We sell small automation kits through dealers to snack counters, training labs and demo kitchens. They keep asking for the same thing: an arm that works on an open counter beside people and handles things made for human hands. So I want a collaborative arm with a five-fingered hand. Plan on 800 a year, with parts and assembly under €5,000 a set, hand included.

Most of the day it moves half-kilo cups, but now and then it has to carry 4.2 kg hanging in the fingers, even at full stretch. The palm should get 800 mm out from the base's centre line and come at things from above, the front or the side. Joints should do 180 degrees a second, and base and hand should turn at least 300 degrees either way. I don't want more than 1 mm of play at the palm. A grip should close within two seconds, each fingertip should press with 8 N, and nothing may drop when the power goes. Counters are tight, so no joint over 105 mm across, and the whole thing under 16 kg so that two people can place it easily.

It bolts to our tables, which have M6 threads on a 25 mm grid, within 200 x 200 mm. It runs from our existing control box: 24 V, 200 W in normal use, 10 A steady and 16 A for a few seconds, plus an RS-485 pair. The box's cables end in a GX20 power plug and a GX16 signal plug, and its stop button cuts the supply. Customers will swap the hand for other grippers, so use the ISO 9409-1-50-4-M6 tool face. It's indoors and dry, there's no fence, so contact has to stay within ISO/TS 15066, and no grease may get out near food.

# The design

## What full stretch asks of each joint

Coming at a cup from any side takes six axes. Shoulder to elbow is 415 mm, elbow to wrist 351 mm and wrist to palm 251 mm, each measured axis to axis: 1017 mm in line. With an upper arm of 290 mm the palm would get only 717 mm out from above and 671 from the side.

At that reach the payload alone puts 4.2 × 9.81 × 1.02 = 42 N m on the shoulder. The hand adds about 7 and the arm's own mass about 41: 90 N m in all. The same sum gives 42 N m at the elbow and 13 at the wrist. With a half-kilo cup, the shoulder holds 90 − 3.7 × 9.81 × 1.02 = 53 N m.

The base carries no weight about its upright axis. Some 7 kg m² brought to 180°/s in half a second takes 44 N m.

## Choices that set the layout

| Question | Chosen | Loses, and why |
|---|---|---|
| Axes | six in a chain | Four (SCARA): can't tip the hand. Seven: one more medium joint adds 0.73 kg of bought parts and their cost |
| Reducer | strain wave, 100 to 1 | Planetary with 5 arcmin of backlash: 1.5 mm at the palm |
| Shoulder gear | size 20, joint 92 mm across | Size 25: its 85 mm ring plus the same 22 mm for screws and shell makes 107 mm, over the limit |
| Joint sizes | three | Large joints at the wrist too: 1.27 kg more at about 0.78 m, so 92 + 10 = 102 N m at the shoulder with the payload hung in the fingers, which leaves too little of the gear's 107 for starting |
| Wires | through the joints | Round the outside: 300° about a 92 mm joint takes 241 mm of loose loop each way |
| Links | thin aluminium castings | Carbon fibre: hand lay-up against the cost aim. Billet: a cutter can't reach inside the curved tubes |
| Fingers | one actuator each, tip linked | One per joint: the actuator is 42.5 mm between pins at its shortest, a finger segment 32 |

## One joint pattern, three sizes

| Axis | Needed, N m | Gear rated / peak | Motor through gear, steady | Brake at output |
|---|---|---|---|---|
| Base | 44, moving | 52 / 107 | 79 | 130 |
| Shoulder | 90 | 52 / 107 | 79 | 130 |
| Elbow | 42 | 31 / 70 | 46 | 75 |
| Forearm roll | 13 | 31 / 70 | 46 | 75 |
| Wrist pitch | 13 | 10 / 36 | 19 | 30 |
| Tool roll | 1.2, load 30 mm off axis | 10 / 36 | 19 | 30 |

Motor torque is rotor torque × 100 × 0.75, for example 1.05 × 75 = 79. At 180°/s the rotor turns at 3000 rpm, and the windings are made for 3200.

Torque alone would allow a small joint at the forearm roll. The medium one has a 64 mm output bearing instead of 55 for the bending that passes through it.

Holding the full payload exceeds the gears' rated torque but not their repeated peak. Starting it upward in half a second would add some 44 N m at the shoulder and pass the 107. Stopping it in half a second on the way down would add as much. So the controller lifts and lowers heavy loads at 120°/s at most and takes 1.5 s to reach that speed or to stop from it, which adds 7 × 2.09 / 1.5 = 10 N m. Gear life falls with the cube of load: (52/90)³ = one fifth at the shoulder. Holding half a kilo at full stretch takes the rated torque, within 2%.

The shoulder's motor gives up to twice its steady 79 N m for 10 s. Within that time the controller brings a stretched-out full payload to rest and closes the brake, and the motor cools.

A crossed roller bearing carries each output. The hollow rotor shaft runs in two 6802 bearings: the front one is clamped and takes the gear's thrust both ways, the rear one slides under a wave washer. Lip seals and an O-ring hold the grease. A steel tube with a 7.5 mm bore turns slowly with the output and keeps the wires off the fast shaft.

## Links and covers

The castings have walls of 3.2 to 4 mm. Each sits on a joint output with M4 screws. On the base and shoulder outputs, eight at 5.5 kN hold 8 × 5500 × 0.15 × 0.021 = 139 N m by friction, if its coefficient is 0.15. That is only 7% above the brake's 130, so slip has to be tested, and a face that slips needs a friction shim. Captive 8 mm washers spread each screw's load to 160 MPa; a bare 7 mm head would press with 244.

The upper arm is open under its long cover, so two 4.5 mm webs and a 4 mm deck form a box girder there. Plastic covers carry no arm load. They snap on, and notches let a blade in.

## A hand that holds without current

Six actuators move twelve joints: two in each finger, four in the thumb. Each has 14 mm of stroke and gives 120 N at 5 mm/s. Its lead screw has to lock itself, so that a grip stays shut without power.

At the weakest point, with the finger open, the tip presses with 120 × 8.04 / (78 + 46 × 0.47) = 9.7 N before friction. Hanging 4.2 kg puts 10 N on each finger: 0.33 N m at the end of the first segment, against 120 × 7.5 mm = 0.90.

## Pieces and how they are made

| Pieces | Material | Process | What it asks of the shape |
|---|---|---|---|
| Five links | A356 | gravity die cast on sand cores, milled | stock on rims and seats |
| Eight covers, hand shells | PC-ABS | injection moulded | draft, even 2 and 1.8 mm walls |
| Column, gear housings, cans, bearing plates, flanges, adapter, collar | 6061-T6 | turned, drilled | round forms, stepped bores |
| Mounting plate, socket panel, tool body, palm frame | 6061-T6 | milled | corner radii a cutter can make |
| Rotor shafts | 42CrMo4 | turned, flats milled | steps that shrink toward the ends |
| Wire tubes; seal sleeves | 420; 100Cr6 | turned, hardened, ground | 15° lead for the seal lips |
| Knuckles, finger and thumb segments | 7075-T6 | milled, reamed | open channels |
| Finger links, bearing retainers | 304 | laser cut | flat |
| Tips and pads | silicone | moulded | tips on metal tongues, pads keyed through carriers |

At 800 sets a year, the castings and covers can carry their moulds. The joints' metal parts need none.

Gears, motors, brakes, bearings, seals, magnet rings, actuators and connectors are bought. Sizes and ratings of the motors, brakes, output bearings and actuators are still estimates, which their makers must confirm before release.

## Wires through the turning joints

24 V and the RS-485 pair pass from drive board to drive board. Each board fuses what goes on. Wires are tied on both sides of a joint and lie loose between, so each twists by itself. The free lengths at base, forearm and tool roll are 308, 293 and 186 mm.

Beyond the base, only a short loop at the wrist is outside. It feeds the hand with up to 1.7 A and unplugs when the gripper is changed.

## Building and servicing it

Each joint is built on the bench, where its outgoing harness is plugged into its board, tied and threaded. From the base outward, each is screwed into its link, the next link goes onto its output, and the harness is tied down there and plugged into the next board. Tool flange and covers follow, then the finished hand. Covers open onto boards and output screws; the base's board comes out with its joint. With the joint out, and its board and magnet ring off, the motor can draws off the rear bearing.

## Check against the brief

| Target | Verdict |
|---|---|
| 4.2 kg at full stretch | to be tested. Hung in the fingers, some 45 mm beyond the palm, it asks 92 N m of the shoulder. That is over the motor's steady 79, so it moves for 10 s at most and then rests on the brake; brakes and gear peaks cover the load at rest and in planned moves, castings and output bearings are to be proved. When the supply is cut, the brake alone stops the arm and can put 130 N m on the gears of base and shoulder, over their 107, and 75 on the elbow's, over its 70: how many such stops these gears stand is to be worked out, or softer brakes chosen. Over rated gear torque, so for occasional use |
| Palm at 800 mm | met: from the front, 766 + 239 = 1005 with the fingers level; from above, 415 + 351 + 76 = 842 at most; square from the side, level with the shoulder, √(766² − 239²) + 74 = 802, as the forearm's tilt takes 2 of the wrist's 76. Down at a cup on the table, square from the side ends at about 772, and 800 takes a hand turned some 7° outward |
| 180°/s | missed for lifting and lowering the full payload, which is held to 120; to be tested for the rest. Lifting a cup takes 53 × 3.14 / 0.75 = 222 W before motor losses. The full payload would take 385 W, all of the 16 A, so it lifts at 120°/s at most: (92 + 10) × 2.09 / 0.75 = 284 W (12 A, for seconds only) |
| 300° either way | met, 360; the wires' twisting life is to be tested |
| 1 mm play | to be tested |
| Grip in 2 s | to be tested; thumb swing, then closing: 10.9/15 + 14/15 = 1.7 s unloaded |
| 8 N at a fingertip | to be tested; 9.7 N before friction |
| Nothing drops | to be tested: the brakes hold more than full stretch asks; the finger screws' locking under load is to be proved |
| Joints under 105 mm | met, 92 at most; on the tool flange beyond the last joint, the side socket stands out to 56 from the axis |
| Under 16 kg | to be weighed; 14.9 estimated with plate |
| Table, 200 x 200 | met: plate 180 x 160, corner holes 150 x 125 apart; the power plug ends 98.5 from the centre, and its cable needs room beyond that |
| Control box | GX20 and GX16 plugs, 24 V and RS-485 met; 200 W is passed while a cup is lifted at full stretch and speed (222 W before motor losses), and the average in use is to be tested. If 200 W is a ceiling, which the buyer has yet to say, the controller must lift cups more slowly |
| ISO tool face | met: 63 mm face, four M6 on a 50 mm circle, 31.5 mm recess, 6 mm pin hole |
| ISO/TS 15066 | missed so far; there are no torque sensors, and gear friction hides light contacts from the motor current. Each drive needs a second circuit that stops the arm above a set speed, or when the torque strays too far from what pose, load and motion ask. Still to be worked out are that circuit, its room on the 56 mm board, and both limits, from measured knocks and clamping; a joint whose friction still hides too hard a clamp needs a torque sensor, at extra cost |
| No grease out | to be tested; the hand's actuators have no rod seal in the model yet, and need one |
| €5,000 | not costed; bought parts, made parts and assembly have to be priced and summed first; served by castings, one joint pattern, snap covers and torque sensors only where measured clamping calls for them |

Weak spots:
- The fingertips can't pinch 4.2 kg; heavy things must hang in curled fingers.
- The hand's 8 V converter could overheat if five actuators pulled at full force without end. So its board cuts their current once the grip is firm, since the screws have to hold it anyway, and switches the converter off when it gets hot.

The drives' second circuit isn't in the model that follows, and I won't release the arm until it is.

design.py (build123d, millimetres) builds the pieces and their assembly, and ends with product, the parts list, where each made piece names the folder of its shop programs. Its other words: bodies: what moves as one, the first standing still; joins: how the copies of a body hold; joints: a tree, each at 0 in the pose drawn; loops: pins that close a linkage; couples: gears, screws, belts and cables; order: each copy with the way it comes from, and how far; show: about six seconds of the product at work; stands: false if it is held, hung or bolted down; mounted: what a wall, door or bench holds; yearly: how many are made in a year; spec: the ratings, loads, sizes and flows of such a product; drives: what moves each axis; tools: tool points with their payload; harnesses: wires and cables with their ends, holds and runs, cut to length; tolerances: datums, sizes and fits that matter, by piece. Part 1 of 4:

FILE: design.py
import functools
import math
from bisect import bisect
from itertools import accumulate
from types import SimpleNamespace

from build123d import *


# ---------------------------------------------------------------- axes
PLATE_L, PLATE_W, PLATE_T, PLATE_CHAMFER = 180, 160, 20, 0.5
SHOULDER_HEIGHT = 267
ARM_LENGTH, ARM_OFFSET = 411.5, 53.5
ELBOW_OFFSET, FOREARM_LENGTH = 77.5, 342.5
WRIST_OFFSET, FLANGE_DISTANCE = 76, 97
POSE = (7, 9.5, -54, 167, -7.5, 109)
RANGES = ((-360, 360), (-118, 115), (-225, 7), (-360, 360), (-97, 180), (-360, 360))

# ---------------------------------------------------------------- joint cartridges: z = 0 is the output face
# grams: toothed ring, cup, wave generator, stator, rotor, inner and outer ring of the output bearing, brake body and disc
# rated and peak are the gear's N m; motor and hold are the N m of motor and brake at the rotor
# amps: the motor's, rms in a phase at its rated torque; fuse: amps, in the 24 V that the joint's board passes on
# gear_pilot: diameter and height of the toothed ring's spigot; stack_at: from that ring to the stator's stack; notch: angle of the oval mark on the band, and its distance behind the output face
# d and band are the bare metal ring that each joint shows
LARGE = SimpleNamespace(size=20, d=92, band=36, n=8, mount_pcd=82, mount_m=4, mount_screw=40, seat=74, pilot=30, link_pcd=42,
                        roller_d=70, roller_w=12, race=52, roller_pcd=62, gear_d=70, gear_w=7.5, gear_pcd=62, gear_pilot=(54, 3), pitch_d=50.8,
                        cup=21.3, boss=32, cup_bore=16, cup_pcd=24, cup_m=5, cup_n=8, gear_n=16, stack_at=10.5, stack=15, winding=5, stator_bore=51, rotor_bore=40,
                        brake=56, brake_pcd=50, notch=(-45, 13), rated=52, peak=107, motor=1.05, hold=1.3, amps=12, fuse=10, grams=(136, 38, 87, 255, 98, 180, 150, 110, 16))
MEDIUM = SimpleNamespace(size=17, d=87, band=30, n=8, mount_pcd=77, mount_m=3, mount_screw=35, seat=68, pilot=26, link_pcd=36,
                         roller_d=64, roller_w=11, race=46, roller_pcd=56, gear_d=60, gear_w=6.5, gear_pcd=54, gear_pilot=(48, 2.5), pitch_d=43.2,
                         cup=21.4, boss=27.2, cup_bore=12, cup_pcd=19, cup_m=5, cup_n=6, gear_n=16, stack_at=11.8, stack=13, winding=4.5, stator_bore=43, rotor_bore=33,
                         brake=50, brake_pcd=44, notch=(90, 18), rated=31, peak=70, motor=0.62, hold=0.75, amps=7, fuse=6.3, grams=(81, 30, 48, 168, 66, 122, 118, 80, 16))
SMALL = SimpleNamespace(size=14, d=75, band=33, n=6, mount_pcd=65, mount_m=3, mount_screw=35, seat=58, pilot=20, link_pcd=30,
                        roller_d=55, roller_w=10, race=39, roller_pcd=47.5, gear_d=50, gear_w=6, gear_pcd=44, gear_pilot=(38, 2), pitch_d=35.6,
                        cup=19.5, boss=23, cup_bore=12, cup_pcd=17, cup_m=4, cup_n=6, gear_n=8, stack_at=11.8, stack=8, winding=4, stator_bore=35, rotor_bore=26,
                        brake=39, brake_pcd=34, notch=(-60, 24), rated=10, peak=36, motor=0.25, hold=0.3, amps=3, fuse=3, grams=(47, 18, 30, 84, 33, 82, 88, 45, 10))
JOINTS = (LARGE, LARGE, MEDIUM, MEDIUM, SMALL, SMALL)
# where each output face lies along its axis, from the link's origin
J1_FACE, J2_FACE, J3_FACE, J4_FACE, J5_FACE, J6_FACE = -112, 70, 28, -186, 30, -28
CLOCKS = (-74, 0, 45, 155, 180, 170)  # each cartridge is turned so that its bus sockets face the harness
RATIO = 100
SEAM = 0.5
NOTCH_L, NOTCH_W, NOTCH_DEPTH = 14, 4, 1.2
SLIP = 0.06  # off each spigot that is pushed in by hand
GEAR_FIT = 0.015  # H7 on h6, at the toothed ring's spigot and dowels
PIN_FIT, PIN_PRESS = 0.03, 0.02  # reamed holes are so much over the pins that run in them, and under those that they hold
DIAMOND_D, DIAMOND_LAND, DIAMOND_W = 2.98, 0.8, 2.4  # head of the pin that clocks the bearing plate: over its lands, their width, and across them
DIAMOND_SHANK, DIAMOND_GAP = 2, 0.1  # the reamed hole for its shank; between its tip and the housing
DOWEL_POSITION = 0.02  # of that plate's pin holes, to its bearing seat
FLANGE_T, PILOT_H, FLANGE_SPIGOT, FLANGE_SPIGOT_H = 4, 4, 13, 3
CORD, CORD_Z, CORD_GROOVE = 1.5, 2.2, 2  # O-ring
CAN_FLANGE, CAN_WALL, CAN_FLOOR = 5, 2, 3
CAN_BOSS, CAN_BOSS_D = 6.5, 30  # holds the rear bearing, inside the winding's head
CAN_RELIEF = 0.4  # the can's mouth passes over toothed ring and bearing plate, and is centred by the housing alone
CLOCK_PIN = 3.5  # a dowel stands so far out of each side of the can's flange, and clocks housing and link
SHIELD_RIM, SHIELD_WEB, SHIELD_HUB_D = 3, 0.8, 35
RETAINER_T, RETAINER_PCD, RETAINER_NIP = 2, 29, 0.15  # the front bearing stands so far out of its seat, and the retainer clamps it there
CUP_BOSS, ROLLER_GRIP = 4.5, 6  # under their screw heads
BALL_ID, BALL_OD, BALL_W = 15, 24, 5  # 6802
BALL_SEAT, BALL_SHOULDER = BALL_OD + 0.01, 21  # H7: the rear outer ring slides under the wave washer's preload, and the can draws off for service
SEAL_OD, SEAL_W, WAVE_T = 24, 3, 0.5
TRACK_D, CAM_GAP = 18, 0.5  # a hardened sleeve is the seal's track, and fills the room from wave generator to front bearing
SEAL_LEAD, SEAL_LEAD_ANGLE = 0.5, 15  # the cone over which a seal's lip climbs onto its track
ROTOR_OVERHANG = 0.5
SHAFT_END, SHAFT_BORE, SHAFT_FLAT, BOND = 14, 11, 6.5, 0.04  # flats drive the bonded wave generator and the brake disc, which floats along its flat
# the encoder ring is set with medium retaining compound against a shoulder 2 behind the brake: clear of its steel, and a puller gets under it
ENCODER_D, ENCODER_BORE, ENCODER_H, ENCODER_GAP = 24, 12.7, 4, 3
TUBE_D, TUBE_WALL, TUBE_PLAY = 9, 0.75, 0.6  # hardened and ground, Ra 0.4; end play in its guide
TUBE_SEAL, NOSE_D, NOSE_H = 13, 17, 3.5  # a lip seal in the wave generator's nose keeps the grease out of the hollow shaft
GUIDE_FLANGE, GUIDE_T, GUIDE_SEAT, GUIDE_H, GUIDE_ROUND, GUIDE_FIT = 15, 2, 3, 5.5, 2, 0.2
BRAKE_H, BRAKE_SCREW = 10, 20
SPACER_H, SPACER_STUD, SPACER_R, SPACER_ANGLES = 19, 3, 22.5, (0, 90, 210)
BOARD_D, BOARD_BORE, BOARD_T = 56, 13, 1.6
# the large board's transistors are cooled into the can: the heat bridge's sides, and the span along y of its land and of its foot
HEAT_X, HEAT_LAND, HEAT_FOOT = (-7, 10), (8.4, 21), (28.4, 34.5)
HEAT_GAP, HEAT_LIP, HEAT_ARM, HEAT_ROOM = 1.8, 0.8, 4, 0.5  # land and arm under the board; room over the brake
HEAT_PITCH, HEAT_SCREW_Y, HEAT_COUNTERBORE = 8, 31.2, (4.5, 2)  # its two screws
PEG_D, PEG_X, PEG_Y = 3, 12.6, -4.32  # Micro-Fit 3.0 bus sockets
MOTOR_LEAD, BRAKE_LEAD = -40, 155  # angles at which the leads pass the board
MOTOR_NOTCH, BRAKE_NOTCH = 20, 24  # flats of the board there
LEAD_SLOT_L, LEAD_SLOT_W = 12, 4.5
SADDLE_L, SADDLE_W, SADDLE_H, SADDLE_FLOOR, SADDLE_TURN = 9, 6.5, 7.5, 1.5, 135  # a tie mount under one of the board's screws
SADDLE_PEG, SADDLE_PEG_X = 1.5, -3.5  # keeps it from turning

# ---------------------------------------------------------------- base
FOOT_D, FOOT_T, FOOT_PCD = 126, 9, 110
COLUMN_WALL = 4
COLUMN_H = SHOULDER_HEIGHT + J1_FACE - LARGE.band
TABLE_HOLES = ((75, 62.5), (45, 62.5), (75, 32.5))  # the four corner holes lie on a breadboard's 25 mm grid and hold the arm; the others are spare, for 30 mm profiles
PANEL_X, PANEL_W, PANEL_H = 49, 64, 32
SOCKET_Y, SOCKET_Z = 17, 28
FOOT_DOWELS, PANEL_T, PANEL_SCREWS = (36, 180), 2.5, (17, 39)
# round panel sockets GX20 and GX16: thread, flange, length before and behind the flange's seat, nut, cable, side
POWER = SimpleNamespace(thread=20, flange=24, front=13, back=8.5, nut=23, cable=9, y=-SOCKET_Y)
SIGNAL = SimpleNamespace(thread=16, flange=19, front=11.5, back=7.5, nut=18, cable=6.5, y=SOCKET_Y)
NUT_T, CUP_L, STRAP_T = 2, 5, 1.2

# ---------------------------------------------------------------- links
WALLS = (3.2, 4, 3.5, 3.8, 3.2)
FLOOR, RING = 6, 10  # the face that sits on an output, and the ring that carries a cartridge
HUB_H, WASHER_D, WASHER_T = 1, 8, 0.8  # a machined boss on that floor, under the screws' captive washers
# a box girder under the arm's cover: inner face and thickness of its two webs, their outline (y, z), and where the deck joins them
GIRDER_X, GIRDER_T, GIRDER_TOP, GIRDER_ROOT, DECK, DECK_T = 27, 4.5, 109, 1.5, (-42, -211), 4
GIRDER = ((34, 60), (34, 80), (0, GIRDER_TOP), (-221, GIRDER_TOP), (-269, 80), (-269, 60))
DRAFT, BLEND = 1, 12
COVER_WALL, POD_STEP = 2, 0.25
# a pod is the long covered arm beside a joint: far end, radius at the joint and at the far end, heights of back, rim and crown
ARM_POD = SimpleNamespace(end=(0, -235), r=46, end_r=46, back=J2_FACE, rim=87, top=121)
ELBOW_POD = SimpleNamespace(end=(ELBOW_OFFSET, 84), r=43.6, end_r=44, back=J3_FACE, rim=54, top=88)
WRIST_POD = SimpleNamespace(end=(WRIST_OFFSET - 4, 6), r=37.5, end_r=27, back=J5_FACE, rim=44, top=64)
# upper arm: distance along it, back and front, far and near side
NECK = [(235, -42, 42, -42, 42, 2), (277, -41, 44, -42, 42, 2), (312, -40, 44, -43, 41, 2), (337, -38, 43, -47, 33, 2), (362, -33, 47, -54, 14, 2.1),
        (387, -26, 58, -60, -1, 2.3), (408, -17, 66, -61, -5, 2.4), (423, -5, 69, -60, -7, 2.4), (434, 10, 68, -57, -11, 2.3), (442, 28, 62, -48, -20, 2.2)]
HEAD_RIM, HEAD_END, HEAD_ROUND = -64, -85, 19  # back of the elbow joint
HEAD_PARTING = -33
# forearm: distance along it, both sides, inner and outer face, fullness, widest line
FOREARM = [(-220, -43.5, 43.5, -43.5, 43.5, 2, 0), (-186, -43.5, 43.5, -43.5, 43.5, 2, 0), (-170, -43.5, 43.5, -43.5, 43.5, 2, 0), (-152, -43.5, 43.5, -39, 45, 2, 3), (-136, -43, 43, -25, 49, 2, 12),
           (-123, -42, 42, 0, 53, 2, 24), (-112, -40, 40, 23, 58, 2.1, 35), (-97, -39, 39, 36, 65, 2.3, 45), (-78, -38, 38, 39, 71, 2.4, 48),
           (-56, -38, 38, 34, 75, 2.5, 48), (-30, -38.5, 38.5, 28, 78, 2.5, 47), (-2, -38.5, 38.5, 28, 78, 2.5, 46), (39, -38.5, 38.5, 28, 78, 2.5, 46)]
FOREARM_NOSE = 39
FOREARM_RIM, FOREARM_SEAM, FOREARM_CORNER = 50, -30, 18  # the cover ends over the barrel, in a wide arc, so that the closed tube runs into the barrel
PORT_Z, PORT_TILT, PORT_D, PORT_CAP = -129, 22, 58, 7  # reaches the screws on the J4 output
WRIST_RIM, WRIST_END, WRIST_ROUND = -27, -36, 6
SHOULDER_CUT, SHOULDER_TILT = 10, 50  # the slanted seam of the shoulder cap

TIE_MOUNT_W, TIE_MOUNT_H = 12, 3.4
TAB_W, TAB_T, TAB_NOSE, BARB, TAB_PULL = 8, 1.3, 3.5, 0.8, 0.1  # snap tabs, whose ramps draw each cover onto its rim
LEDGE, DEEP_LEDGE = 3, 6  # low caps need longer tabs
LEDGE_W, UNDERCUT, LAND_W, SEAT_STOCK = 10, 1.2, 4, 1.2  # rim, ledges and the ribs' lands are cast with stock, and milled in one set-up
RIB_W, RIB_T, RIB_LEAD, RIB_PLAY = 2.6, 1.1, 1.4, 0.2  # ribs lead each cover into its casting and take side blows
PRY_W, PRY_H = 6, 1.2  # a blade reaches the tabs of one side through notches in the rim

# ---------------------------------------------------------------- tool flange and wrist of the hand: z = 0 is the flange's face
ISO_RIM, ISO_PCD, ISO_RECESS, ISO_STEP, ISO_PIN = 63, 50, 31.5, 5, 6  # ISO 9409-1-50-4-M6
FACE_T, FACE_SPIGOT, TOOL_WALL, TOOL_HUB, TOOL_HUB_H = 8, 1.5, 3, 38, 5
FACE_SCREW_R, FACE_SCREW_ANGLES, FACE_DOWEL = 27.5, (20, 160, 245, 295), 335
BOSS_R, BOSS_W, TOOL_SOCKET_Z = 43, 24, -17.5
CLAMP_ANGLE, CLAMP_L, CLAMP_T, CLAMP_PITCH = 58, 20, 9, 15
CLAMP_GROOVE, ENTRY_D, ENTRY_Z = 4.3, 4, -22.5  # the hand's lead goes in under its clamp
HAND_CABLE, PLUG_OUTLET = 4.8, (7, 0, 32)
SMALL_BOARD_T = 1.2
TOOL_BOARD_R, TOOL_BOARD_EDGE, TOOL_BOARD_Z, TOOL_POST_R, TOOL_POST_ANGLES = 33, 16, -18.3, 29, (45, 128)
TOOL_BOARD_W, TOOL_TONGUE_W, TOOL_TONGUE_EDGE = 50, 42, 8  # the sockets stand on a tongue
ADAPTER_D, ADAPTER_T, ADAPTER_END, ADAPTER_BORE = 66, 12, 41, 26
SPIGOT_D = 38
COLLAR_D, COLLAR_BORE, COLLAR_FROM, COLLAR_TO, HAND_Z = 50, 35, 27, 67, 72
COLLAR_SCREWS, HAND_SOCKET_Z, HAND_SOCKET_R, HAND_SPIGOT = (35.5, 61.5), 48.5, 24, 56

# ---------------------------------------------------------------- hand: x to the thumb, y to the back, z to the fingers
HAND_SEAM, SHELL_WALL = 9, 1.8
# distance from the wrist, both sides, palm and back, fullness, widest line
PALM = [(0, -25, 25, -23, 24, 2.1, HAND_SEAM), (12, -33, 33, -26, 25, 2.6, HAND_SEAM), (25, -38, 38, -24, 25, 3.2, HAND_SEAM),
        (45, -41, 41, -16, 26, 4.5, HAND_SEAM), (72, -42, 42, -13, 26, 5.5, HAND_SEAM), (113, -42, 42, -13, 22.5, 5.5, HAND_SEAM)]
PALM_START, PALM_END, CUFF_END, BACK_START, BACK_END = 0.3, 104, 23.65, 24, 112
THUMB_NOTCH_X, THUMB_NOTCH_Y, THUMB_NOTCH_Z = 12, 3, (27, 70)
FRAME_Y, FRAME_T, FOOT_H, FOOT_Y = 8, 3, 7, -10.5
ROOT_Y, ROOT_L = 5, 36  # the frame is twice as thick at the wrist
FRAME_EDGE = ((14, 0), (14, 8), (22, 10), (22, 22), (33, 27), (33, 103))
FOOT_SCREWS, FOOT_PINS, WIRE_HOLE = ((-7, -7), (7, -7), (-7, 7), (7, 7)), ((-10, 0), (10, 0)), 8
WRIST_WINDOW, FINGER_WINDOW = (17, 24, 10), (69, 7, 14)  # z, width, length
FINGER_PITCH = 19.4
FINGER_X = [FINGER_PITCH * k for k in (1.5, 0.5, -0.5, -1.5)]
POST_D, BOSS_D = 5, 6.6
PALM_SCREWS = ((-FINGER_PITCH, 97.5, -8.5), (FINGER_PITCH, 97.5, -8.5), (-8, 31, -10.5))  # x, z, and y of the post's end
CUFF_SCREWS = ((-16.5, 15), (16.5, 15))
BACK_SCREWS = ((-17.2, 85), (21.6, 85), (-27, 33))
HAND_BOARD_W, HAND_BOARD_L, HAND_BOARD_Z, HAND_BOARD_Y, HAND_BOARD_HOLES = 42, 30, 43, 13.5, ((-17.5, 0), (17.5, 0))
# fingers and thumb: x along the segment, y to the gripping side
KNUCKLE_Y, KNUCKLE_Z, KNUCKLE_R, KNUCKLE_SCREWS, SPINE = 6, 112, 4.5, (-50, -11.5), 2.7
FINGER_W, FINGER_R, FINGER_L, FINGER_GAP, EDGE_ROUND = 16, 7.5, 32, 10.4, 1.5
TIP_L, LITTLE_TIP_L, TIP_START = 46, 39, 8.5
TANG_R, TANG_FROM, TANG_TO = 5.5, -5.1, 3.4
TONGUE_H, TIP_NOSE = 6, 6  # a tongue fills each rubber tip up to its solid nose
FINGER_WEB, FINGER_PAD, WEB_T, PAD_T = (9.5, 24), (14, 24.5), 1.5, 1.2
# each pad is moulded onto a carrier that lies on both cheeks: its plate; depth and width of a finger's keel, and the depth of its pin, behind the link
CARRIER_T, KEEL_H, KEEL_W, KEEL_HOLE = 1.2, 11.5, 3, 9
SKIRT_H, SKIRT_L, SKIRT_HOLE = 7, 20, 4  # the thumb's carrier has two such walls, with a screw in each
KEY_D, KEY_HEAD, FINGER_KEYS, THUMB_KEYS = 1.6, 2.5, [(3, 3.3)], [(14, 5.5), (4.5, 2.8)]  # the rubber runs through the carrier, and forms a head under it
LINK_T, LINK_W, LINK_EYE = 1.5, 2.8, 2.3
PIN_HOLE, PIN = 2, 2.02  # oversize pins: no reamer is smaller than 2
FINGER_TRAVEL, FINGER_POSE = 84, 34
# radius and angle of the pull pin on the first segment, and of the link's pins on the knuckle and on the tip
PULL, ANCHOR, HORN = (10.5, 50), (4, -20), (6, 60)
ACTUATOR_PIN = (-50, 8)  # from the knuckle
CASE_W, CASE_FROM, CASE_TO, CLEVIS_W, LUG_W, LUG_R, EYE_W, ROD_D, ROD_L = 9, 5, 35, 8, 4, 3, 6, 4, 29
BARREL_D, BARREL_OFFSET, BARREL_TURN, BARREL_TO, ROD_NUT = 8.4, 6.2, 120, 32, 5  # a 7 mm motor and its planetary gear lie beside the screw
SHORTEST, LONGEST = 42.5, 56.9  # pin to pin
SWING_X, SWING_Y, SWING_Z, SWING_HUB, SWING_LUG = 26, -9, 44, 19.8, 3.9
SWING_TRAVEL, SWING_LEVER, SWING_PIN = 66, (10, 147), (-24, 0)
THUMB_ROOT, THUMB_JOINT, THUMB_BALL, THUMB_MIDDLE, THUMB_TIP_L = 13, (50, 7), (12, 12.5), 22, 30
THUMB_W, THUMB_GAP, THUMB_CORE, THUMB_R, THUMB_HUB = 21, 16, 12.6, 9, 6
THUMB_WEB, THUMB_FLOOR, THUMB_BRIDGE, THUMB_TONGUE = (12, 40), -1.7, (7.5, 11), THUMB_TIP_L - TIP_NOSE
THUMB_FLAT, HOOD_ENDS, HOOD_BACK, HOOD_FRONT, HOOD_GAP = (9, 14), (2, 20), -10.5, 1.5, 0.3
THUMB_OPEN, THUMB_TRAVEL, THUMB_POSE = -5, 42, 15
THUMB_PULL, THUMB_ANCHOR, THUMB_HORN, TIP_ANCHOR, TIP_HORN = (19.5, 101), (4, 115), (6, -105), (4, 110), (6, -100)

UP = (Align.CENTER, Align.CENTER, Align.MIN)
DOWN = (Align.CENTER, Align.CENTER, Align.MAX)
ALONG_Z = Plane((0, 0, 0), (0, 0, 1), (0, 1, 0))
PITCH = {2: 0.4, 2.5: 0.45, 3: 0.5, 4: 0.7, 5: 0.8, 6: 1, 9: 0.5, 12: 1, 16: 1, 20: 1}
CLEARANCE = {2: 2.4, 2.5: 2.9, 3: 3.4, 4: 4.5, 5: 5.5, 6: 6.6}
HEAD = {2: 3.8, 2.5: 4.5, 3: 5.5, 4: 7, 5: 8.5, 6: 10}
SUNK_HEAD, SUNK_KEY = {2: 4.48, 3: 6.72}, {2: 1.3, 3: 2}
KEY = {2: 1.5, 2.5: 2, 3: 2.5, 4: 3, 5: 4, 6: 5}


# ================================================================ features
def polar(radius, angle):
    return Vector(radius, 0).rotate(Axis.Z, angle)


def heading(way):
    return math.degrees(math.atan2(way.Y, way.X))


def taper(height, angle=DRAFT):
    return height * math.tan(math.radians(angle))


def spaced(count, start=0):
    return [start + 360 * k / count for k in range(count)]


def ring(radius, angles, z, below=False):
    """Places on a circle; z of each looks out of the face."""
    return [Rot(0, 0, a) * Pos(radius, 0, z) * Rot(180 * below, 0, 0) for a in angles]


def radial(radius, angles, z):
    return [Rot(0, 0, a) * Pos(radius, 0, z) * Rot(0, 90, 0) for a in angles]


def holes(places, d, depth, kind="drill", blind=False, bore=None, sink=None):
    """A row of a piece's hole table. kind: drill, ream or tap; bore: diameter and depth of a counterbore; sink: diameter of a countersink."""
    return SimpleNamespace(places=places, d=d, depth=depth, kind=kind, blind=blind, bore=bore, sink=sink)


def drilled_depth(row):
    return row.depth + row.blind * {"tap": 3 * PITCH.get(row.d, 0), "ream": 1, "drill": 0}[row.kind]


def drill(table):
    """Cuts a hole table into the piece that is being built."""
    for row in table:
        with Locations(*row.places):
            add(hole_tool(row), mode=Mode.SUBTRACT)


def hole_tool(row):
    core = (row.d - PITCH[row.d] * (row.kind == "tap")) / 2 if row.d in PITCH else row.d / 2
    mouth = [(row.bore[0] / 2, 0), (row.bore[0] / 2, -row.bore[1]), (row.d / 2, -row.bore[1])] if row.bore else \
        [(row.sink / 2, 0), (row.d / 2, (row.d - row.sink) / 2)] if row.sink else [(row.d / 2, 0)]
    floor = [(0, -row.depth)]
    if row.blind:
        core -= 0.1 * (row.kind == "ream")
        floor = [(core, -row.depth), (core, -drilled_depth(row))] * (row.kind != "drill") + [(0, -drilled_depth(row) - 0.364 * core)]
    return turned([(0, 0), *mouth, (row.d / 2, -row.depth), *floor])


def corners(profile):
    """A profile of (radius, z) with its chamfers, given as a third number, worked out."""
    out = []
    for before, (r, z, *cut), after in zip(profile[-1:] + profile, profile, profile[1:] + profile):
        for other in (before, after) if cut else ():
            share = cut[0] / math.hypot(other[0] - r, other[1] - z)
            out.append((r + (other[0] - r) * share, z + (other[1] - z) * share))
        out += [] if cut else [(r, z)]
    return out


def turned(profile):
    with BuildPart() as part:
        with BuildSketch(Plane.XZ):
            with BuildLine():
                Polyline(*corners(profile), close=True)
            make_face()
        revolve(axis=Axis.Z)
    return part.part


def sleeve(outside, bore, z0, z1):
    return turned([(bore / 2, z0), (outside / 2, z0), (outside / 2, z1), (bore / 2, z1)])


def block(x0, x1, y0, y1, z0, z1, mode=Mode.ADD):
    with Locations(((x0 + x1) / 2, (y0 + y1) / 2, (z0 + z1) / 2)):
        Box(abs(x1 - x0), abs(y1 - y0), abs(z1 - z0), mode=mode)


def belt(*circles):
    """The outline of a belt laid counter-clockwise round circles (centre, radius)."""
    wheels = [(Vector(centre), radius) for centre, radius in circles]
    pairs = list(zip(wheels, wheels[1:] + wheels))
    normals = [heading(b - a) - math.degrees(math.acos((r - s) / (b - a).length)) for (a, r), (b, s) in pairs]
    with BuildSketch() as outline:
        with BuildLine():
            for ((a, r), (b, s)), this, following in zip(pairs, normals, normals[1:] + normals):
                Line(a + polar(r, this), b + polar(s, this))
                CenterArc(b, s, this, (following - this) % 360)
        make_face()
    return outline.sketch


# ================================================================ lofted bodies
def section(x, y0, y1, z0, z1, n, mid, slope, side):
    """The outline across X at x: y0 to y1 wide at height mid, z0 to z1 high. n: 2 an ellipse, 3 full, 6 nearly square; (above, below) if they differ. Both halves lean in from mid by slope, the draft."""
    y, half, edges = (y0 + y1) / 2, (y1 - y0) / 2, []
    for high, power in zip((z1 - mid, z0 - mid), n if isinstance(n, tuple) else (n, n)):
        if abs(high) < 1e-6:
            edges.append(Edge.make_line((x, y1, mid), (x, y0, mid)))
            continue
        lean = min(slope * abs(high), 0.6 * half)
        turns = [k * math.pi / 400 for k in range(401)]
        rise = [abs(math.sin(t)) ** (2 / power) if 0 < k < 400 else 0 for k, t in enumerate(turns)]
        fine = [Vector(x, y + (half - lean * r) * math.copysign(abs(math.cos(t)) ** (2 / power), math.cos(t)), mid + high * r) for t, r in zip(turns, rise)]
        run = [0, *accumulate((b - a).length for a, b in zip(fine, fine[1:]))]
        spots = [(bisect(run, s := run[-1] * k / 12) - 1, s) for k in range(1, 12)]
        points = [fine[0], *(fine[i] + (fine[i + 1] - fine[i]) * ((s - run[i]) / (run[i + 1] - run[i])) for i, s in spots), fine[-1]]
        ways = [Vector(0, -lean, way * high).normalized() * (run[-1] / 12) for way in (1, -1)]
        edges.append(Edge.make_spline(points, ways, parameters=list(range(13)), scale=False))
    return Wire([edges[side < 0], Edge.make_line((x, y0, mid), (x, y1, mid))] if side else edges)


def rounded(s, depth, how):
    """Rows that close the end s over depth: a "dome", a barrel about "y" or "z" (which narrows at its tip, for draft), or "flat" with an edge of that radius."""
    x, y0, y1, z0, z1, n, mid = s
    y, out = (y0 + y1) / 2, []
    for f in (0.12, 0.2, 0.3, 0.4, 0.5, 0.6, 0.7, 0.8, 0.87, 0.93, 0.97, 0.99, 1):
        fy, fz = {"dome": (f, f), "y": (1, f), "z": (f, 1 - (1 - f) ** 4 * 1.3), "flat": (1, 1)}[how]
        edge = abs(depth) * (1 - f) * (how == "flat")
        out.append((x + depth * (1 - math.sqrt(1 - f * f)), y + (y0 - y) * fy + edge, y + (y1 - y) * fy - edge, mid + (z0 - mid) * fz + edge, mid + (z1 - mid) * fz - edge, n, mid))
    return out


def even(rows):
    """Rows at even steps, on curves that pass through the given ones and never overshoot them: a loft through uneven sections bulges."""
    flat = [(*r[:5], *(r[5] if isinstance(r[5], tuple) else (r[5], r[5])), r[6]) for r in rows]
    steps = [math.hypot(b[0] - a[0], max(abs(v - u) for u, v in zip(a[1:5], b[1:5]))) for a, b in zip(flat, flat[1:])]
    rates = [[(v - u) / h for u, v in zip(a, b)] for a, b, h in zip(flat, flat[1:], steps)]
    slopes = [rates[0], *([2 * p * q / (p + q) if p * q > 0 else 0 for p, q in zip(a, b)] for a, b in zip(rates, rates[1:])), rates[-1]]
    out, count = [], min(max(round(sum(steps) / 15), 20), 40)
    for i in range(count):
        s, k = i * sum(steps) / (count - 1), 0
        while k < len(steps) - 1 and s > steps[k]:
            s, k = s - steps[k], k + 1
        t, h = s / steps[k], steps[k]
        r = [(1 + 2 * t) * (1 - t) ** 2 * a + t * (1 - t) ** 2 * h * p + t * t * (3 - 2 * t) * b + t * t * (t - 1) * h * q for a, b, p, q in zip(flat[k], flat[k + 1], slopes[k], slopes[k + 1])]
        out.append((*r[:5], (r[5], r[6]), r[7]))
    return out


def laid(rows, wall, start, end, past):
    rows = [(*r[:5], r[5] if len(r) > 5 else 2.5, r[6] if len(r) > 6 else (r[3] + r[4]) / 2) for r in rows]
    if wall:
        slope = lambda k, i: (rows[min(k + 1, len(rows) - 1)][i] - rows[max(k - 1, 0)][i]) / (rows[min(k + 1, len(rows) - 1)][0] - rows[max(k - 1, 0)][0])
        rows = [(r[0], *(r[i] + wall * math.hypot(1, slope(k, i)) * (1 if i % 2 else -1) for i in range(1, 5)), *r[5:]) for k, r in enumerate(rows)]
    for way, how in ((1, start), (-1, end)):
        first, rest = (rows[0], rows[1:]) if way > 0 else (rows[-1], rows[-2::-1])
        first = (first[0] + way * (wall if how else -past * bool(wall)), *first[1:])
        rows = ((rounded(first, way * max(how[0] - wall, 1), how[1]) if how else [first]) + rest)[::way]
    return even(rows)


def body(rows, wall=0.0, start=None, end=None, side=0, past=1.0, draft=1.5, at=Plane.XY):
    """A smooth solid along X through rows (x, y0, y1, z0, z1, n, mid); n and mid may be left off; mid = z0 (a flat bottom) is for solid bodies with square or dome ends only.
    start, end: (depth, "dome", "y", "z" or "flat") closes that end inside the first or last x, round or with an edge radius, and the next row lies further in than depth; None cuts it square and leaves it open.
    With wall: the room inside, which runs past an open end. side: 1 or -1 gives only what lies above or below mid; a room then reaches 1 past it, so that a half shell is the one less the other. at: where X, Y and Z lie."""
    rows = [(*r[:6], r[6] - side * bool(wall)) for r in laid(rows, wall, start, end, past)]
    near = [(rows[max(k - 1, 0)], rows[min(k + 1, len(rows) - 1)]) for k in range(len(rows))]
    steep = [min(math.hypot(1, max(abs(b[1] - a[1]), abs(b[2] - a[2])) / (b[0] - a[0])), 4) for a, b in near]
    return Solid.make_loft([at * section(*r, math.tan(math.radians(draft)) * s, side) for r, s in zip(rows, steep)])


# ================================================================ standard parts
def make_cap_screw(m, length):
    with BuildPart() as screw:
        add(turned([(0, m), (HEAD[m] / 2, m, m / 10), (HEAD[m] / 2, 0), (m / 2, 0), (m / 2, -length, m / 8), (0, -length)]))
        with BuildSketch(Plane.XY.offset(m)):
            RegularPolygon(KEY[m] / 2, 6, major_radius=False)
        extrude(amount=-0.55 * m, mode=Mode.SUBTRACT)
    return screw.part


def make_washer_screw(length):
    """M4, its origin under the captive washer."""
    with BuildPart() as screw:
        add(Pos(0, 0, WASHER_T) * make_cap_screw(4, length))
        Cylinder(WASHER_D / 2, WASHER_T, align=UP)
    return screw.part


def make_sunk_screw(m, length):
    """ISO 10642."""
    with BuildPart() as screw:
        add(turned([(0, 0), (SUNK_HEAD[m] / 2, 0), (m / 2, (m - SUNK_HEAD[m]) / 2), (m / 2, -length, m / 10), (0, -length)]))
        with BuildSketch():
            RegularPolygon(SUNK_KEY[m] / 2, 6, major_radius=False)
        extrude(amount=-0.4 * m, mode=Mode.SUBTRACT)
    return screw.part


def make_tapping_screw(length):
    with BuildPart() as screw:
        add(turned([(0, 1.8), (2.1, 1.8, 0.7), (2.1, 0), (1.1, 0), (1.1, 1.8 - length), (0.2, -length), (0, -length)]))
        with Locations((0, 0, 1.8)), PolarLocations(0, 2, angular_range=180):
            Box(2.2, 0.5, 2, mode=Mode.SUBTRACT)
    return screw.part


def make_dowel(d, length):
    return turned([(0, 0), (d / 2, 0, d / 10), (d / 2, length, d / 10), (0, length)])


def make_diamond_pin(j):
    """Its shank is pressed into the bearing plate. Its head lies captive between plate and housing, bears on two lands along y, and leaves play along x."""
    r, land, shank, top = DIAMOND_D / 2, DIAMOND_LAND / 2, (DIAMOND_SHANK + PIN_PRESS) / 2, SHIELD_RIM + j.gear_w - DIAMOND_GAP
    flank = [(land, -r), (DIAMOND_W / 2, 0), (land, r)]
    with BuildPart() as dowel:
        add(turned([(0, SHIELD_RIM), (r, SHIELD_RIM), (r, top, 0.3), (0, top)]))
        with BuildSketch():
            Polygon(*flank, *((-x, -y) for x, y in flank), align=None)
        extrude(amount=top, mode=Mode.INTERSECT)
        add(turned([(0, 0), (shank, 0, 0.2), (shank, SHIELD_RIM), (0, SHIELD_RIM)]))
    return dowel.part


def make_ball_inner():
    return turned([(BALL_ID / 2, 0), (8.95, 0), (8.95, 1.5), (8.55, BALL_W / 2), (8.95, BALL_W - 1.5), (8.95, BALL_W), (BALL_ID / 2, BALL_W)])


def make_ball_outer():
    balls = [(9, BALL_W - 1.5), (8.6, BALL_W / 2), (9, 1.5)]  # they run in the inner ring's groove
    return turned([(10.6, 0), (BALL_OD / 2, 0, 0.2), (BALL_OD / 2, BALL_W, 0.2), (10.6, BALL_W), (10.6, BALL_W - 0.3), (9, BALL_W - 0.3), *balls, (9, 0.3), (10.6, 0.3)])


def make_shaft_seal(shaft, seat):
    # as it sits: its rubber jacket is 0.2 over the bore when free
    lip, r = shaft / 2, seat / 2
    return turned([(lip, 0), (lip + 0.6, 0), (lip + 1, -2), (r - 0.7, -2), (r - 0.7, 0), (r, 0), (r, -SEAL_W), (lip + 0.5, -SEAL_W), (lip, -0.6)])


def make_wave_washer():
    # a flat ring of its fitted height: it stands 1.5 high when free
    return sleeve(23.6, 19.5, -WAVE_T, 0)


def make_spacer():
    with BuildPart() as spacer:
        with BuildSketch():
            RegularPolygon(2.25, 6, major_radius=False, rotation=30)
        extrude(amount=SPACER_H)
        Cylinder(1.25, SPACER_STUD, align=DOWN)
        with Locations((0, 0, SPACER_H)):
            Hole(1.25, 6)
    return spacer.part


def make_tie_mount():
    with BuildPart() as mount:
        with BuildSketch():
            RectangleRounded(TIE_MOUNT_W, TIE_MOUNT_W, 1)
        extrude(amount=1.2)
        block(-3, 3, -2, 2, 0, TIE_MOUNT_H)
        block(-1.6, 1.6, -2, 2, 1.2, TIE_MOUNT_H - 0.9, Mode.SUBTRACT)
    return mount.part


def make_tie_saddle():
    with BuildPart() as saddle:
        with BuildSketch():
            SlotOverall(SADDLE_L, SADDLE_W)
        extrude(amount=SADDLE_H)
        with Locations((SADDLE_PEG_X, 0)):
            Cylinder(SADDLE_PEG / 2, SADDLE_PEG, align=DOWN)
        block(-1.6, 1.6, -SADDLE_W, SADDLE_W, SADDLE_H - 2.6, SADDLE_H - 1.3, Mode.SUBTRACT)
        drill([holes([Pos(0, 0, SADDLE_H)], CLEARANCE[2.5], SADDLE_H, bore=(HEAD[2.5] + 0.3, SADDLE_H - SADDLE_FLOOR))])
    return saddle.part


def make_o_ring(j):
    with BuildPart() as o_ring:
        Torus((groove_d(j) + CORD) / 2, CORD / 2)
    return o_ring.part


# ================================================================ joint cartridge
def depths(j):
    """How far each station lies behind the output face."""
    z = SimpleNamespace(roller=FLANGE_T + j.roller_w, can=j.band - CAN_FLANGE)
    z.gear = z.roller + j.cup
    z.plate = z.gear + j.gear_w
    z.collar = z.plate + SEAL_W + SHIELD_WEB + BALL_W
    z.hub = z.collar + RETAINER_T + 1
    z.stack = z.plate + j.stack_at
    z.stack_end = z.stack + j.stack
    z.floor = z.stack_end + j.winding + 1
    z.rear = z.floor + CAN_FLOOR
    z.boss = z.rear - CAN_BOSS
    z.board = z.rear + SPACER_H
    z.mount_head = j.mount_m + 1
    z.can_head = j.band - 25.5
    return z


def screw_angles(j):
    return spaced(j.n, 180 / j.n)


def gear_screws(j, z, below=False):
    return ring(j.gear_pcd / 2, spaced(j.gear_n, 180 / j.gear_n), z, below)


def gear_dowels(j, z, below=False):
    return ring(j.gear_pcd / 2, spaced(2), z, below)


def clock_pin(j, z, below=False):
    return ring(j.mount_pcd / 2, [360 / j.n], z, below)


def groove_d(j):
    return j.roller_d - 2.5


def lead_radius(j):
    return (j.gear_d + j.stator_bore) / 4


def gear_housing_profile(j):
    """Its two bores centre the output bearing and the toothed ring's spigot."""
    z, r, room, spigot = depths(j), j.d / 2, j.gear_pilot[0] / 2, (j.gear_d + CAN_RELIEF - SLIP) / 2
    return [(j.roller_d / 2, -SEAM, 0.5), (r, -SEAM, 0.4), (r, 0.2 - j.band, 0.3), (r - 1.2, 0.2 - j.band), (r - 1.2, -z.can), (spigot, -z.can), (spigot, -z.gear, 0.4),
            (room, -z.gear, j.gear_pilot[1] / 4), (room, -z.roller, 0.6), (j.roller_d / 2, -z.roller)]


def gear_housing_holes(j):
    z = depths(j)
    return [holes(ring(j.mount_pcd / 2, screw_angles(j), -SEAM), CLEARANCE[j.mount_m], z.can - SEAM, bore=(HEAD[j.mount_m] + 0.5, z.mount_head - SEAM)),
            holes(ring(j.mount_pcd / 2, spaced(2), -SEAM), CLEARANCE[3], z.can - SEAM, bore=(6, z.can_head - SEAM)),
            holes(ring(j.roller_pcd / 2, spaced(j.n), -z.roller), 3, 7.5, "tap", blind=True),
            holes(gear_screws(j, -z.gear, True), 3, 8.5, "tap", blind=True), holes(clock_pin(j, -z.can, True), 3 + PIN_FIT, CLOCK_PIN + 0.5, "ream", blind=True)]


def gear_housing(j):
    with BuildPart() as housing:
        add(turned(gear_housing_profile(j)))
        drill(gear_housing_holes(j))
        with BuildSketch(*radial(j.d / 2, j.notch[:1], -j.notch[1])):
            SlotOverall(NOTCH_L, NOTCH_W, rotation=90)
        extrude(amount=-NOTCH_DEPTH, mode=Mode.SUBTRACT)
    return housing.part


def output_flange_profile(j):
    r, groove, pilot, spigot, bore = j.roller_d / 2 - 0.2, groove_d(j) / 2, (j.pilot - SLIP) / 2, (FLANGE_SPIGOT - SLIP) / 2, TUBE_D / 2 + 0.025
    near, far, end = -CORD_Z + CORD_GROOVE / 2, -CORD_Z - CORD_GROOVE / 2, -FLANGE_T - FLANGE_SPIGOT_H
    return [(bore, PILOT_H, 1.5), (pilot, PILOT_H, 0.5), (pilot, 0), (r, 0, 0.2), (r, near), (groove, near), (groove, far), (r, far), (r, -FLANGE_T, 0.2),
            (spigot, -FLANGE_T), (spigot, end, 0.4), (bore, end)]


def output_flange_holes(j):
    r = j.link_pcd / 2
    return [holes(ring(r, screw_angles(j), 0), CLEARANCE[4], FLANGE_T), holes(ring(r, spaced(2), 0), CLEARANCE[3], FLANGE_T, sink=7),
            holes(ring(r, [360 / j.n], 0), 3 + PIN_FIT, FLANGE_T, "ream")]


def output_flange(j):
    with BuildPart() as flange:
        add(turned(output_flange_profile(j)))
        drill(output_flange_holes(j))
    return flange.part


def seal_cone(r, z, stock):
    """The lead-in at the lower end of a seal's track, which has so much stock for grinding."""
    return [(r - SEAL_LEAD, z), (r + stock, z + (SEAL_LEAD + stock) / taper(1, SEAL_LEAD_ANGLE))]


def wire_tube_profile(j, stock=0):
    start, end, bore = TUBE_PLAY - GUIDE_SEAT - depths(j).board, PILOT_H - 2, TUBE_D / 2 - TUBE_WALL
    return [(bore, start), *seal_cone(TUBE_D / 2, start, stock), (TUBE_D / 2 + stock, end, 0.3 + stock), (bore, end, 0.2)]


def wire_tube(j):
    return turned(wire_tube_profile(j))


def wire_guide_profile():
    r, seat, mouth = (BOARD_BORE - GUIDE_FIT) / 2, (TUBE_D + GUIDE_FIT) / 2, TUBE_D / 2 - TUBE_WALL - GUIDE_FIT
    return [(seat, -GUIDE_T), (GUIDE_FLANGE / 2, -GUIDE_T), (GUIDE_FLANGE / 2, 0), (r, 0), (r - taper(GUIDE_H), GUIDE_H), (mouth, GUIDE_H), (mouth, GUIDE_SEAT), (seat, GUIDE_SEAT)]


def make_wire_guide():
    """Stands in the board's bore: bears the tube's free end, covers its rim, and leads the wires in over a round lip."""
    with BuildPart() as guide:
        add(turned(wire_guide_profile()))
        rims = guide.edges().filter_by(GeomType.CIRCLE).group_by(Axis.Z)
        fillet(rims[-1].sort_by(SortBy.RADIUS)[0], GUIDE_ROUND)
        chamfer(rims[0].sort_by(SortBy.RADIUS)[0], 0.4)
    return guide.part


def motor_can_profile(j):
    z, bore, flange, pilot = depths(j), j.gear_d / 2, j.d / 2 - 1.4, (j.seat - SLIP) / 2
    outside, mouth = min(bore + CAN_WALL, j.seat / 2 - 0.3), bore + CAN_RELIEF / 2
    return [(mouth, -z.can, 0.5), (flange, -z.can, 0.4), (flange, -j.band, 0.3), (pilot, -j.band), (pilot, -j.band - 6), (outside, -j.band - 9), (outside, -z.rear, 0.5),
            (BALL_SHOULDER / 2, -z.rear), (BALL_SHOULDER / 2, -z.boss - BALL_W - WAVE_T), (BALL_SEAT / 2, -z.boss - BALL_W - WAVE_T), (BALL_SEAT / 2, -z.boss, 0.3),
            (CAN_BOSS_D / 2, -z.boss), (CAN_BOSS_D / 2, -z.floor), (bore - 1, -z.floor), (bore - 1, -z.stack_end), (bore, -z.stack_end), (bore, 1 - z.stack), (mouth, 2 - z.stack)]


def motor_can_holes(j):
    rear = -depths(j).rear
    front = -depths(j).can
    bridge = [Pos(x, -y, rear) * Rot(180, 0, 0) for x, y in heat_screws() if j is LARGE]
    return [holes(ring(j.mount_pcd / 2, screw_angles(j), front), CLEARANCE[j.mount_m], CAN_FLANGE), holes(ring(j.mount_pcd / 2, spaced(2), front), 3, CAN_FLANGE, "tap"),
            holes(ring(SPACER_R, SPACER_ANGLES, rear, True), 2.5, CAN_FLOOR, "tap"), holes(ring(j.brake_pcd / 2, spaced(3, BRAKE_SCREW), rear, True) + bridge, 2, CAN_FLOOR, "tap"),
            holes(clock_pin(j, front), 3 - PIN_PRESS, CAN_FLANGE, "ream")]


def motor_can(j):
    with BuildPart() as can:
        add(turned(motor_can_profile(j)))
        drill(motor_can_holes(j))
        with BuildSketch(*ring(lead_radius(j), [MOTOR_LEAD], -depths(j).floor)):
            SlotOverall(LEAD_SLOT_L, LEAD_SLOT_W, rotation=90)
        extrude(amount=-CAN_FLOOR, mode=Mode.SUBTRACT)
    return can.part


def bearing_plate_profile(j):
    r, seat = (j.gear_d - SLIP) / 2, -SEAL_W - SHIELD_WEB
    hub = seat - BALL_W + RETAINER_NIP
    return [(SEAL_OD / 2, 0, 0.3), (r, 0, 0.3), (r, -SHIELD_RIM, 0.3), (SHIELD_HUB_D / 2, -SHIELD_RIM), (SHIELD_HUB_D / 2, hub, 0.3),
            (BALL_SEAT / 2, hub, 0.3), (BALL_SEAT / 2, seat), (BALL_SHOULDER / 2, seat), (BALL_SHOULDER / 2, -SEAL_W), (SEAL_OD / 2, -SEAL_W)]


def bearing_plate_holes(j):
    """The screws' heads are let in where the winding comes close."""
    z, sunk = depths(j), SHIELD_RIM + 3.5 + j.winding - j.stack_at
    return [holes(gear_screws(j, -SHIELD_RIM, True), CLEARANCE[3], SHIELD_RIM, bore=(6, sunk) if sunk > 0 else None),
            *(holes([place], d, SHIELD_RIM, "ream") for d, place in zip((3 - PIN_PRESS, DIAMOND_SHANK), gear_dowels(j, -SHIELD_RIM, True))),
            holes(ring(RETAINER_PCD / 2, spaced(3), z.plate - z.collar + RETAINER_NIP, True), 2, 4.5, "tap", blind=True)]


def bearing_plate(j):
    with BuildPart() as plate:
        add(turned(bearing_plate_profile(j)))
        drill(bearing_plate_holes(j))
    return plate.part


def bearing_retainer_holes():
    return [holes(ring(RETAINER_PCD / 2, spaced(3), RETAINER_T), CLEARANCE[2], RETAINER_T, sink=4.6)]


def make_bearing_retainer():
    """Takes the gear's rearward thrust, 107 N at most, from the front bearing's outer ring."""
    with BuildPart() as retainer:
        add(sleeve(SHIELD_HUB_D, BALL_SHOULDER, 0, RETAINER_T))
        drill(bearing_retainer_holes())
    return retainer.part


def seal_sleeve_profile(stock=0):
    bore, length = (BALL_ID + 0.01 + BOND) / 2 - stock, CAM_GAP + SEAL_W + SHIELD_WEB
    return [(bore, 0, 0.2 + stock), *seal_cone(TRACK_D / 2, 0, stock), (TRACK_D / 2 + stock, length, 0.1 + stock), (bore, length)]


def make_seal_sleeve():
    return turned(seal_sleeve_profile())


def rotor_shaft_profile(j):
    z, end, journal, hub, collar = depths(j), (SHAFT_END - BOND) / 2, BALL_ID / 2 + 0.005, (j.rotor_bore - SLIP) / 2, 8.8
    stub, tip, ((front, _), (rear, _)) = (ENCODER_BORE - BOND) / 2, ENCODER_GAP - z.board, shaft_flats(j)
    return [(SHAFT_BORE / 2, -z.gear), (end, -z.gear, 0.4), (end, front), (journal, front, 0.2), (journal, -z.collar), (collar, -z.collar),
            (collar, -z.hub), (hub, -z.hub, 0.5), (hub, -z.stack_end, 0.5), (collar, -z.stack_end), (collar, -z.boss), (journal, -z.boss),
            (journal, rear, 0.2), (end, rear), (end, tip + ENCODER_H, 0.2), (stub, tip + ENCODER_H), (stub, tip, 0.3), (SHAFT_BORE / 2, tip)]


def shaft_flats(j):
    """From each shoulder to the end of its seat. The wave generator stops on the seal's sleeve, short of its shoulder."""
    z = depths(j)
    return (-z.plate, -z.gear), (0.5 - z.rear, ENCODER_GAP + ENCODER_H - z.board)

def rotor_shaft(j):
    with BuildPart() as shaft:
        add(turned(rotor_shaft_profile(j)))
        for span in shaft_flats(j):
            block(SHAFT_FLAT - BOND, SHAFT_END, -SHAFT_END, SHAFT_END, *span, Mode.SUBTRACT)
    return shaft.part


def keyed_hub(profile, z0, z1):
    """A hub whose bore has the shaft's flat."""
    with BuildPart() as hub:
        add(turned(profile))
        block(SHAFT_FLAT, SHAFT_END / 2 + 1, -4, 4, z0, z1)
    return hub.part


def roller_threads(j):
    """Tapped holes of the crossed roller bearing's inner ring."""
    r = j.link_pcd / 2
    return [holes(ring(r, screw_angles(j), -FLANGE_T), 4, 8, "tap"), holes(ring(r, spaced(2), -FLANGE_T), 3, 6, "tap"),
            holes(ring(j.cup_pcd / 2, spaced(j.cup_n), -depths(j).roller, True), j.cup_m, j.roller_w - 3.5, "tap")]


def make_roller_inner(j):
    z = depths(j).roller
    with BuildPart() as inner:
        add(turned([(FLANGE_SPIGOT / 2, -FLANGE_T, 0.5), (j.race / 2 - 0.5, -FLANGE_T), (j.race / 2 - 0.5, -FLANGE_T - 2), (j.race / 2 - 0.03, -FLANGE_T - 2), (j.race / 2 - 0.03, 1.5 - z),
                    (j.race / 2 - 0.5, 1.5 - z), (j.race / 2 - 0.5, -z), (j.cup_bore / 2, -z), (j.cup_bore / 2, -z - 2), (5.2, -z - 2),
                    (5.2, -FLANGE_T - FLANGE_SPIGOT_H - 0.3), (FLANGE_SPIGOT / 2, -FLANGE_T - FLANGE_SPIGOT_H - 0.3)]))
        drill(roller_threads(j) + [holes(ring(j.link_pcd / 2, [360 / j.n], -FLANGE_T), 3 - PIN_PRESS, 4)])
    return inner.part


def make_roller_outer(j):
    top, z, r = -FLANGE_T - 0.5, depths(j).roller, j.race / 2
    with BuildPart() as outer:
        add(turned([(r - 0.3, top), (j.roller_d / 2, top, 0.3), (j.roller_d / 2, -z, 0.5), (r - 0.3, -z), (r - 0.3, 1.45 - z), (r, 1.45 - z), (r, top - 1.45), (r - 0.3, top - 1.45)]))
        drill([holes(ring(j.roller_pcd / 2, spaced(j.n), top), CLEARANCE[3], j.roller_w, bore=(5.9, j.roller_w - 0.5 - ROLLER_GRIP))])
    return outer.part


def make_circular_spline(j):
    z, teeth, pilot, height = depths(j), j.pitch_d / 2 + 0.05, (j.gear_pilot[0] - GEAR_FIT) / 2, j.gear_pilot[1]
    with BuildPart() as spline:
        add(turned([(teeth, height - z.gear), (pilot, height - z.gear, 0.3), (pilot, -z.gear), (j.gear_d / 2, -z.gear, 0.4), (j.gear_d / 2, -z.plate, 0.4), (teeth, -z.plate)]))
        drill([holes(gear_screws(j, -z.gear), CLEARANCE[3], j.gear_w), holes(gear_dowels(j, -z.gear), 3 + GEAR_FIT, j.gear_w)])
    return spline.part


def make_flexspline(j):
    z, r, t = depths(j), j.pitch_d / 2 - 0.05, 0.5
    with BuildPart() as cup:
        add(turned([(j.cup_bore / 2, -z.roller), (j.boss / 2, -z.roller), (j.boss / 2, -z.roller - 1), (r - 0.3, -z.roller - 1, 1.2), (r - 0.3, 1 - z.gear), (r, -z.gear), (r, 0.5 - z.plate),
                    (r - 0.3 - t, 0.5 - z.plate), (r - 0.3 - t, -z.roller - 1 - t, 0.9), (j.boss / 2, -z.roller - 1 - t), (j.boss / 2, -z.roller - CUP_BOSS), (j.cup_bore / 2, -z.roller - CUP_BOSS)]))
        drill([holes(ring(j.cup_pcd / 2, spaced(j.cup_n), -z.roller), CLEARANCE[j.cup_m], CUP_BOSS)])
    return cup.part


def make_wave_generator(j):
    # the cam is oval, and presses the cup's 200 teeth into the ring's 202: all three are drawn round and smooth
    z, r = depths(j), j.pitch_d / 2 - 0.9
    race = [(r - 4.2, 0), (r - 4.2, 1), (r - 1.2, 1), (r - 1.2, 0)]  # the gap between the rings of the thin bearing
    nose = [(SHAFT_END / 2, 0.3 - z.gear), (TUBE_SEAL / 2, 0.3 - z.gear), (TUBE_SEAL / 2, NOSE_H - z.gear, 0.3), (NOSE_D / 2, NOSE_H - z.gear), (NOSE_D / 2, -z.gear)]
    return keyed_hub([*nose, *((x, -z.gear - y) for x, y in race), (r, -z.gear), (r, CAM_GAP - z.plate), *((x, CAM_GAP - z.plate + y) for x, y in race[::-1]),
                      (SHAFT_END / 2, CAM_GAP - z.plate, 0.25)], 1 - z.plate, -z.gear)


def make_stator(j):
    z, outer, inner = depths(j), j.gear_d / 2 - 1.8, j.stator_bore / 2 + 1.3
    return turned([(j.stator_bore / 2, -z.stack), (inner, -z.stack), (inner, j.winding - z.stack, 1), (outer, j.winding - z.stack, 1), (outer, -z.stack), (j.gear_d / 2 - 0.02, -z.stack),
                   (j.gear_d / 2 - 0.02, -z.stack_end, 0.4), (outer, -z.stack_end), (outer, -z.stack_end - j.winding, 1), (inner, -z.stack_end - j.winding, 1), (inner, -z.stack_end),
                   (j.stator_bore / 2, -z.stack_end)])


def make_rotor(j):
    z, r = depths(j), j.stator_bore / 2 - 0.6
    with BuildPart() as rotor:
        add(sleeve(2 * r, j.rotor_bore, -z.stack_end - ROTOR_OVERHANG, ROTOR_OVERHANG - z.stack))
        with PolarLocations(r, 20):
            Box(4, 0.5, 200, mode=Mode.SUBTRACT)  # between the magnets
    return rotor.part


def brake_holes(j):
    return [holes(ring(j.brake_pcd / 2, spaced(3, BRAKE_SCREW), -BRAKE_H, True), CLEARANCE[2], BRAKE_H, bore=(4.1, 2.5)), holes(ring(SPACER_R, SPACER_ANGLES, 0), 5.8, BRAKE_H)]


def lining_radius(j):
    return min(j.brake_pcd / 2 - 2.5, SPACER_R - 4)


def make_brake_body(j):
    room = lining_radius(j) + 0.5
    with BuildPart() as brake:
        add(turned([(11, 0), (j.brake / 2, 0), (j.brake / 2, -BRAKE_H, 0.4), (13, -BRAKE_H), (13, -3.6), (room, -3.6), (room, -1.5), (11, -1.5)]))
        drill(brake_holes(j))
    return brake.part


def make_brake_disc(j):
    r = lining_radius(j)
    return keyed_hub([(SHAFT_END / 2, -0.5, 0.25), (9.5, -0.5), (9.5, -1.6), (r, -1.6), (r, -3.5), (9.5, -3.5), (9.5, -6), (SHAFT_END / 2, -6)], -1, -6)


def make_encoder_ring():
    return sleeve(ENCODER_D, ENCODER_BORE, 0, ENCODER_H)


def heat_screws():
    return [((sum(HEAT_X) + side * HEAT_PITCH) / 2, HEAT_SCREW_Y) for side in (1, -1)]


def heat_bridge_holes():
    return [holes([Pos(x, y, -HEAT_ARM) for x, y in heat_screws()], CLEARANCE[2], SPACER_H - HEAT_ARM, bore=HEAT_COUNTERBORE)]


def make_heat_bridge():
    """Stands on the can, on thermal paste, and reaches over brake and encoder ring to the transistors. z = 0 is the board's underside."""
    (near, far), (inner, outer) = HEAT_LAND, HEAT_FOOT
    lip, nose, under = -HEAT_GAP - HEAT_LIP, ENCODER_D / 2 + 2, BRAKE_H + HEAT_ROOM - SPACER_H
    with BuildPart() as bridge:
        with BuildSketch(Plane.YZ.offset(HEAT_X[0])) as side:
            Polygon((near, -HEAT_GAP), (near, lip), (nose, lip), (nose, under), (inner, under), (inner, -SPACER_H), (outer, -SPACER_H), (outer, -HEAT_ARM),
                    (far, -HEAT_ARM), (far, -HEAT_GAP), align=None)
            chamfer(side.vertices().sort_by_distance((outer, 0))[0], 0.8)
            fillet([side.vertices().sort_by_distance(corner)[0] for corner in ((nose, lip), (inner, under), (far, -HEAT_ARM))], 2.1)
        extrude(amount=HEAT_X[1] - HEAT_X[0])
        drill(heat_bridge_holes())
    return bridge.part


def make_gap_pad():
    # as it sits: the board's parts sink into it
    with BuildPart() as putty:
        block(*HEAT_X, *HEAT_LAND, -HEAT_GAP, 0)
    return putty.part


def drive_board():
    with BuildPart() as board:
        with BuildSketch():
            Circle(BOARD_D / 2)
            Circle(BOARD_BORE / 2, mode=Mode.SUBTRACT)
            for flat, angle in ((MOTOR_NOTCH, MOTOR_LEAD), (BRAKE_NOTCH, BRAKE_LEAD)):
                with PolarLocations(flat + 5, 1, -angle):
                    Rectangle(10, BOARD_D, mode=Mode.SUBTRACT)
            with Locations(*(polar(SPACER_R, -a) for a in SPACER_ANGLES)):
                Circle(1.35, mode=Mode.SUBTRACT)
            with Locations(polar(SPACER_R, -SPACER_ANGLES[1]) + polar(SADDLE_PEG_X, SADDLE_TURN)):
                Circle(SADDLE_PEG / 2 + 0.05, mode=Mode.SUBTRACT)
            with Locations((PEG_X, PEG_Y), (-PEG_X, PEG_Y)):
                Circle(PEG_D / 2, mode=Mode.SUBTRACT)
        extrude(amount=BOARD_T)
    return board.part


def make_large_gear_housing():
    return gear_housing(LARGE)


def make_large_output_flange():
    return output_flange(LARGE)


def make_large_wire_tube():
    return wire_tube(LARGE)


def make_large_motor_can():
    return motor_can(LARGE)


def make_large_bearing_plate():
    return bearing_plate(LARGE)


def make_large_rotor_shaft():
    return rotor_shaft(LARGE)


def make_large_drive_board():
    return drive_board()


def make_medium_gear_housing():
    return gear_housing(MEDIUM)


def make_medium_output_flange():
    return output_flange(MEDIUM)


def make_medium_wire_tube():
    return wire_tube(MEDIUM)


def make_medium_motor_can():
    return motor_can(MEDIUM)


def make_medium_bearing_plate():
    return bearing_plate(MEDIUM)


def make_medium_rotor_shaft():
    return rotor_shaft(MEDIUM)


def make_medium_drive_board():
    return drive_board()


def make_small_gear_housing():
    return gear_housing(SMALL)


def make_small_output_flange():
    return output_flange(SMALL)


def make_small_wire_tube():
    return wire_tube(SMALL)


def make_small_motor_can():
    return motor_can(SMALL)


def make_small_bearing_plate():
    return bearing_plate(SMALL)


def make_small_rotor_shaft():
    return rotor_shaft(SMALL)


def make_small_drive_board():
    return drive_board()
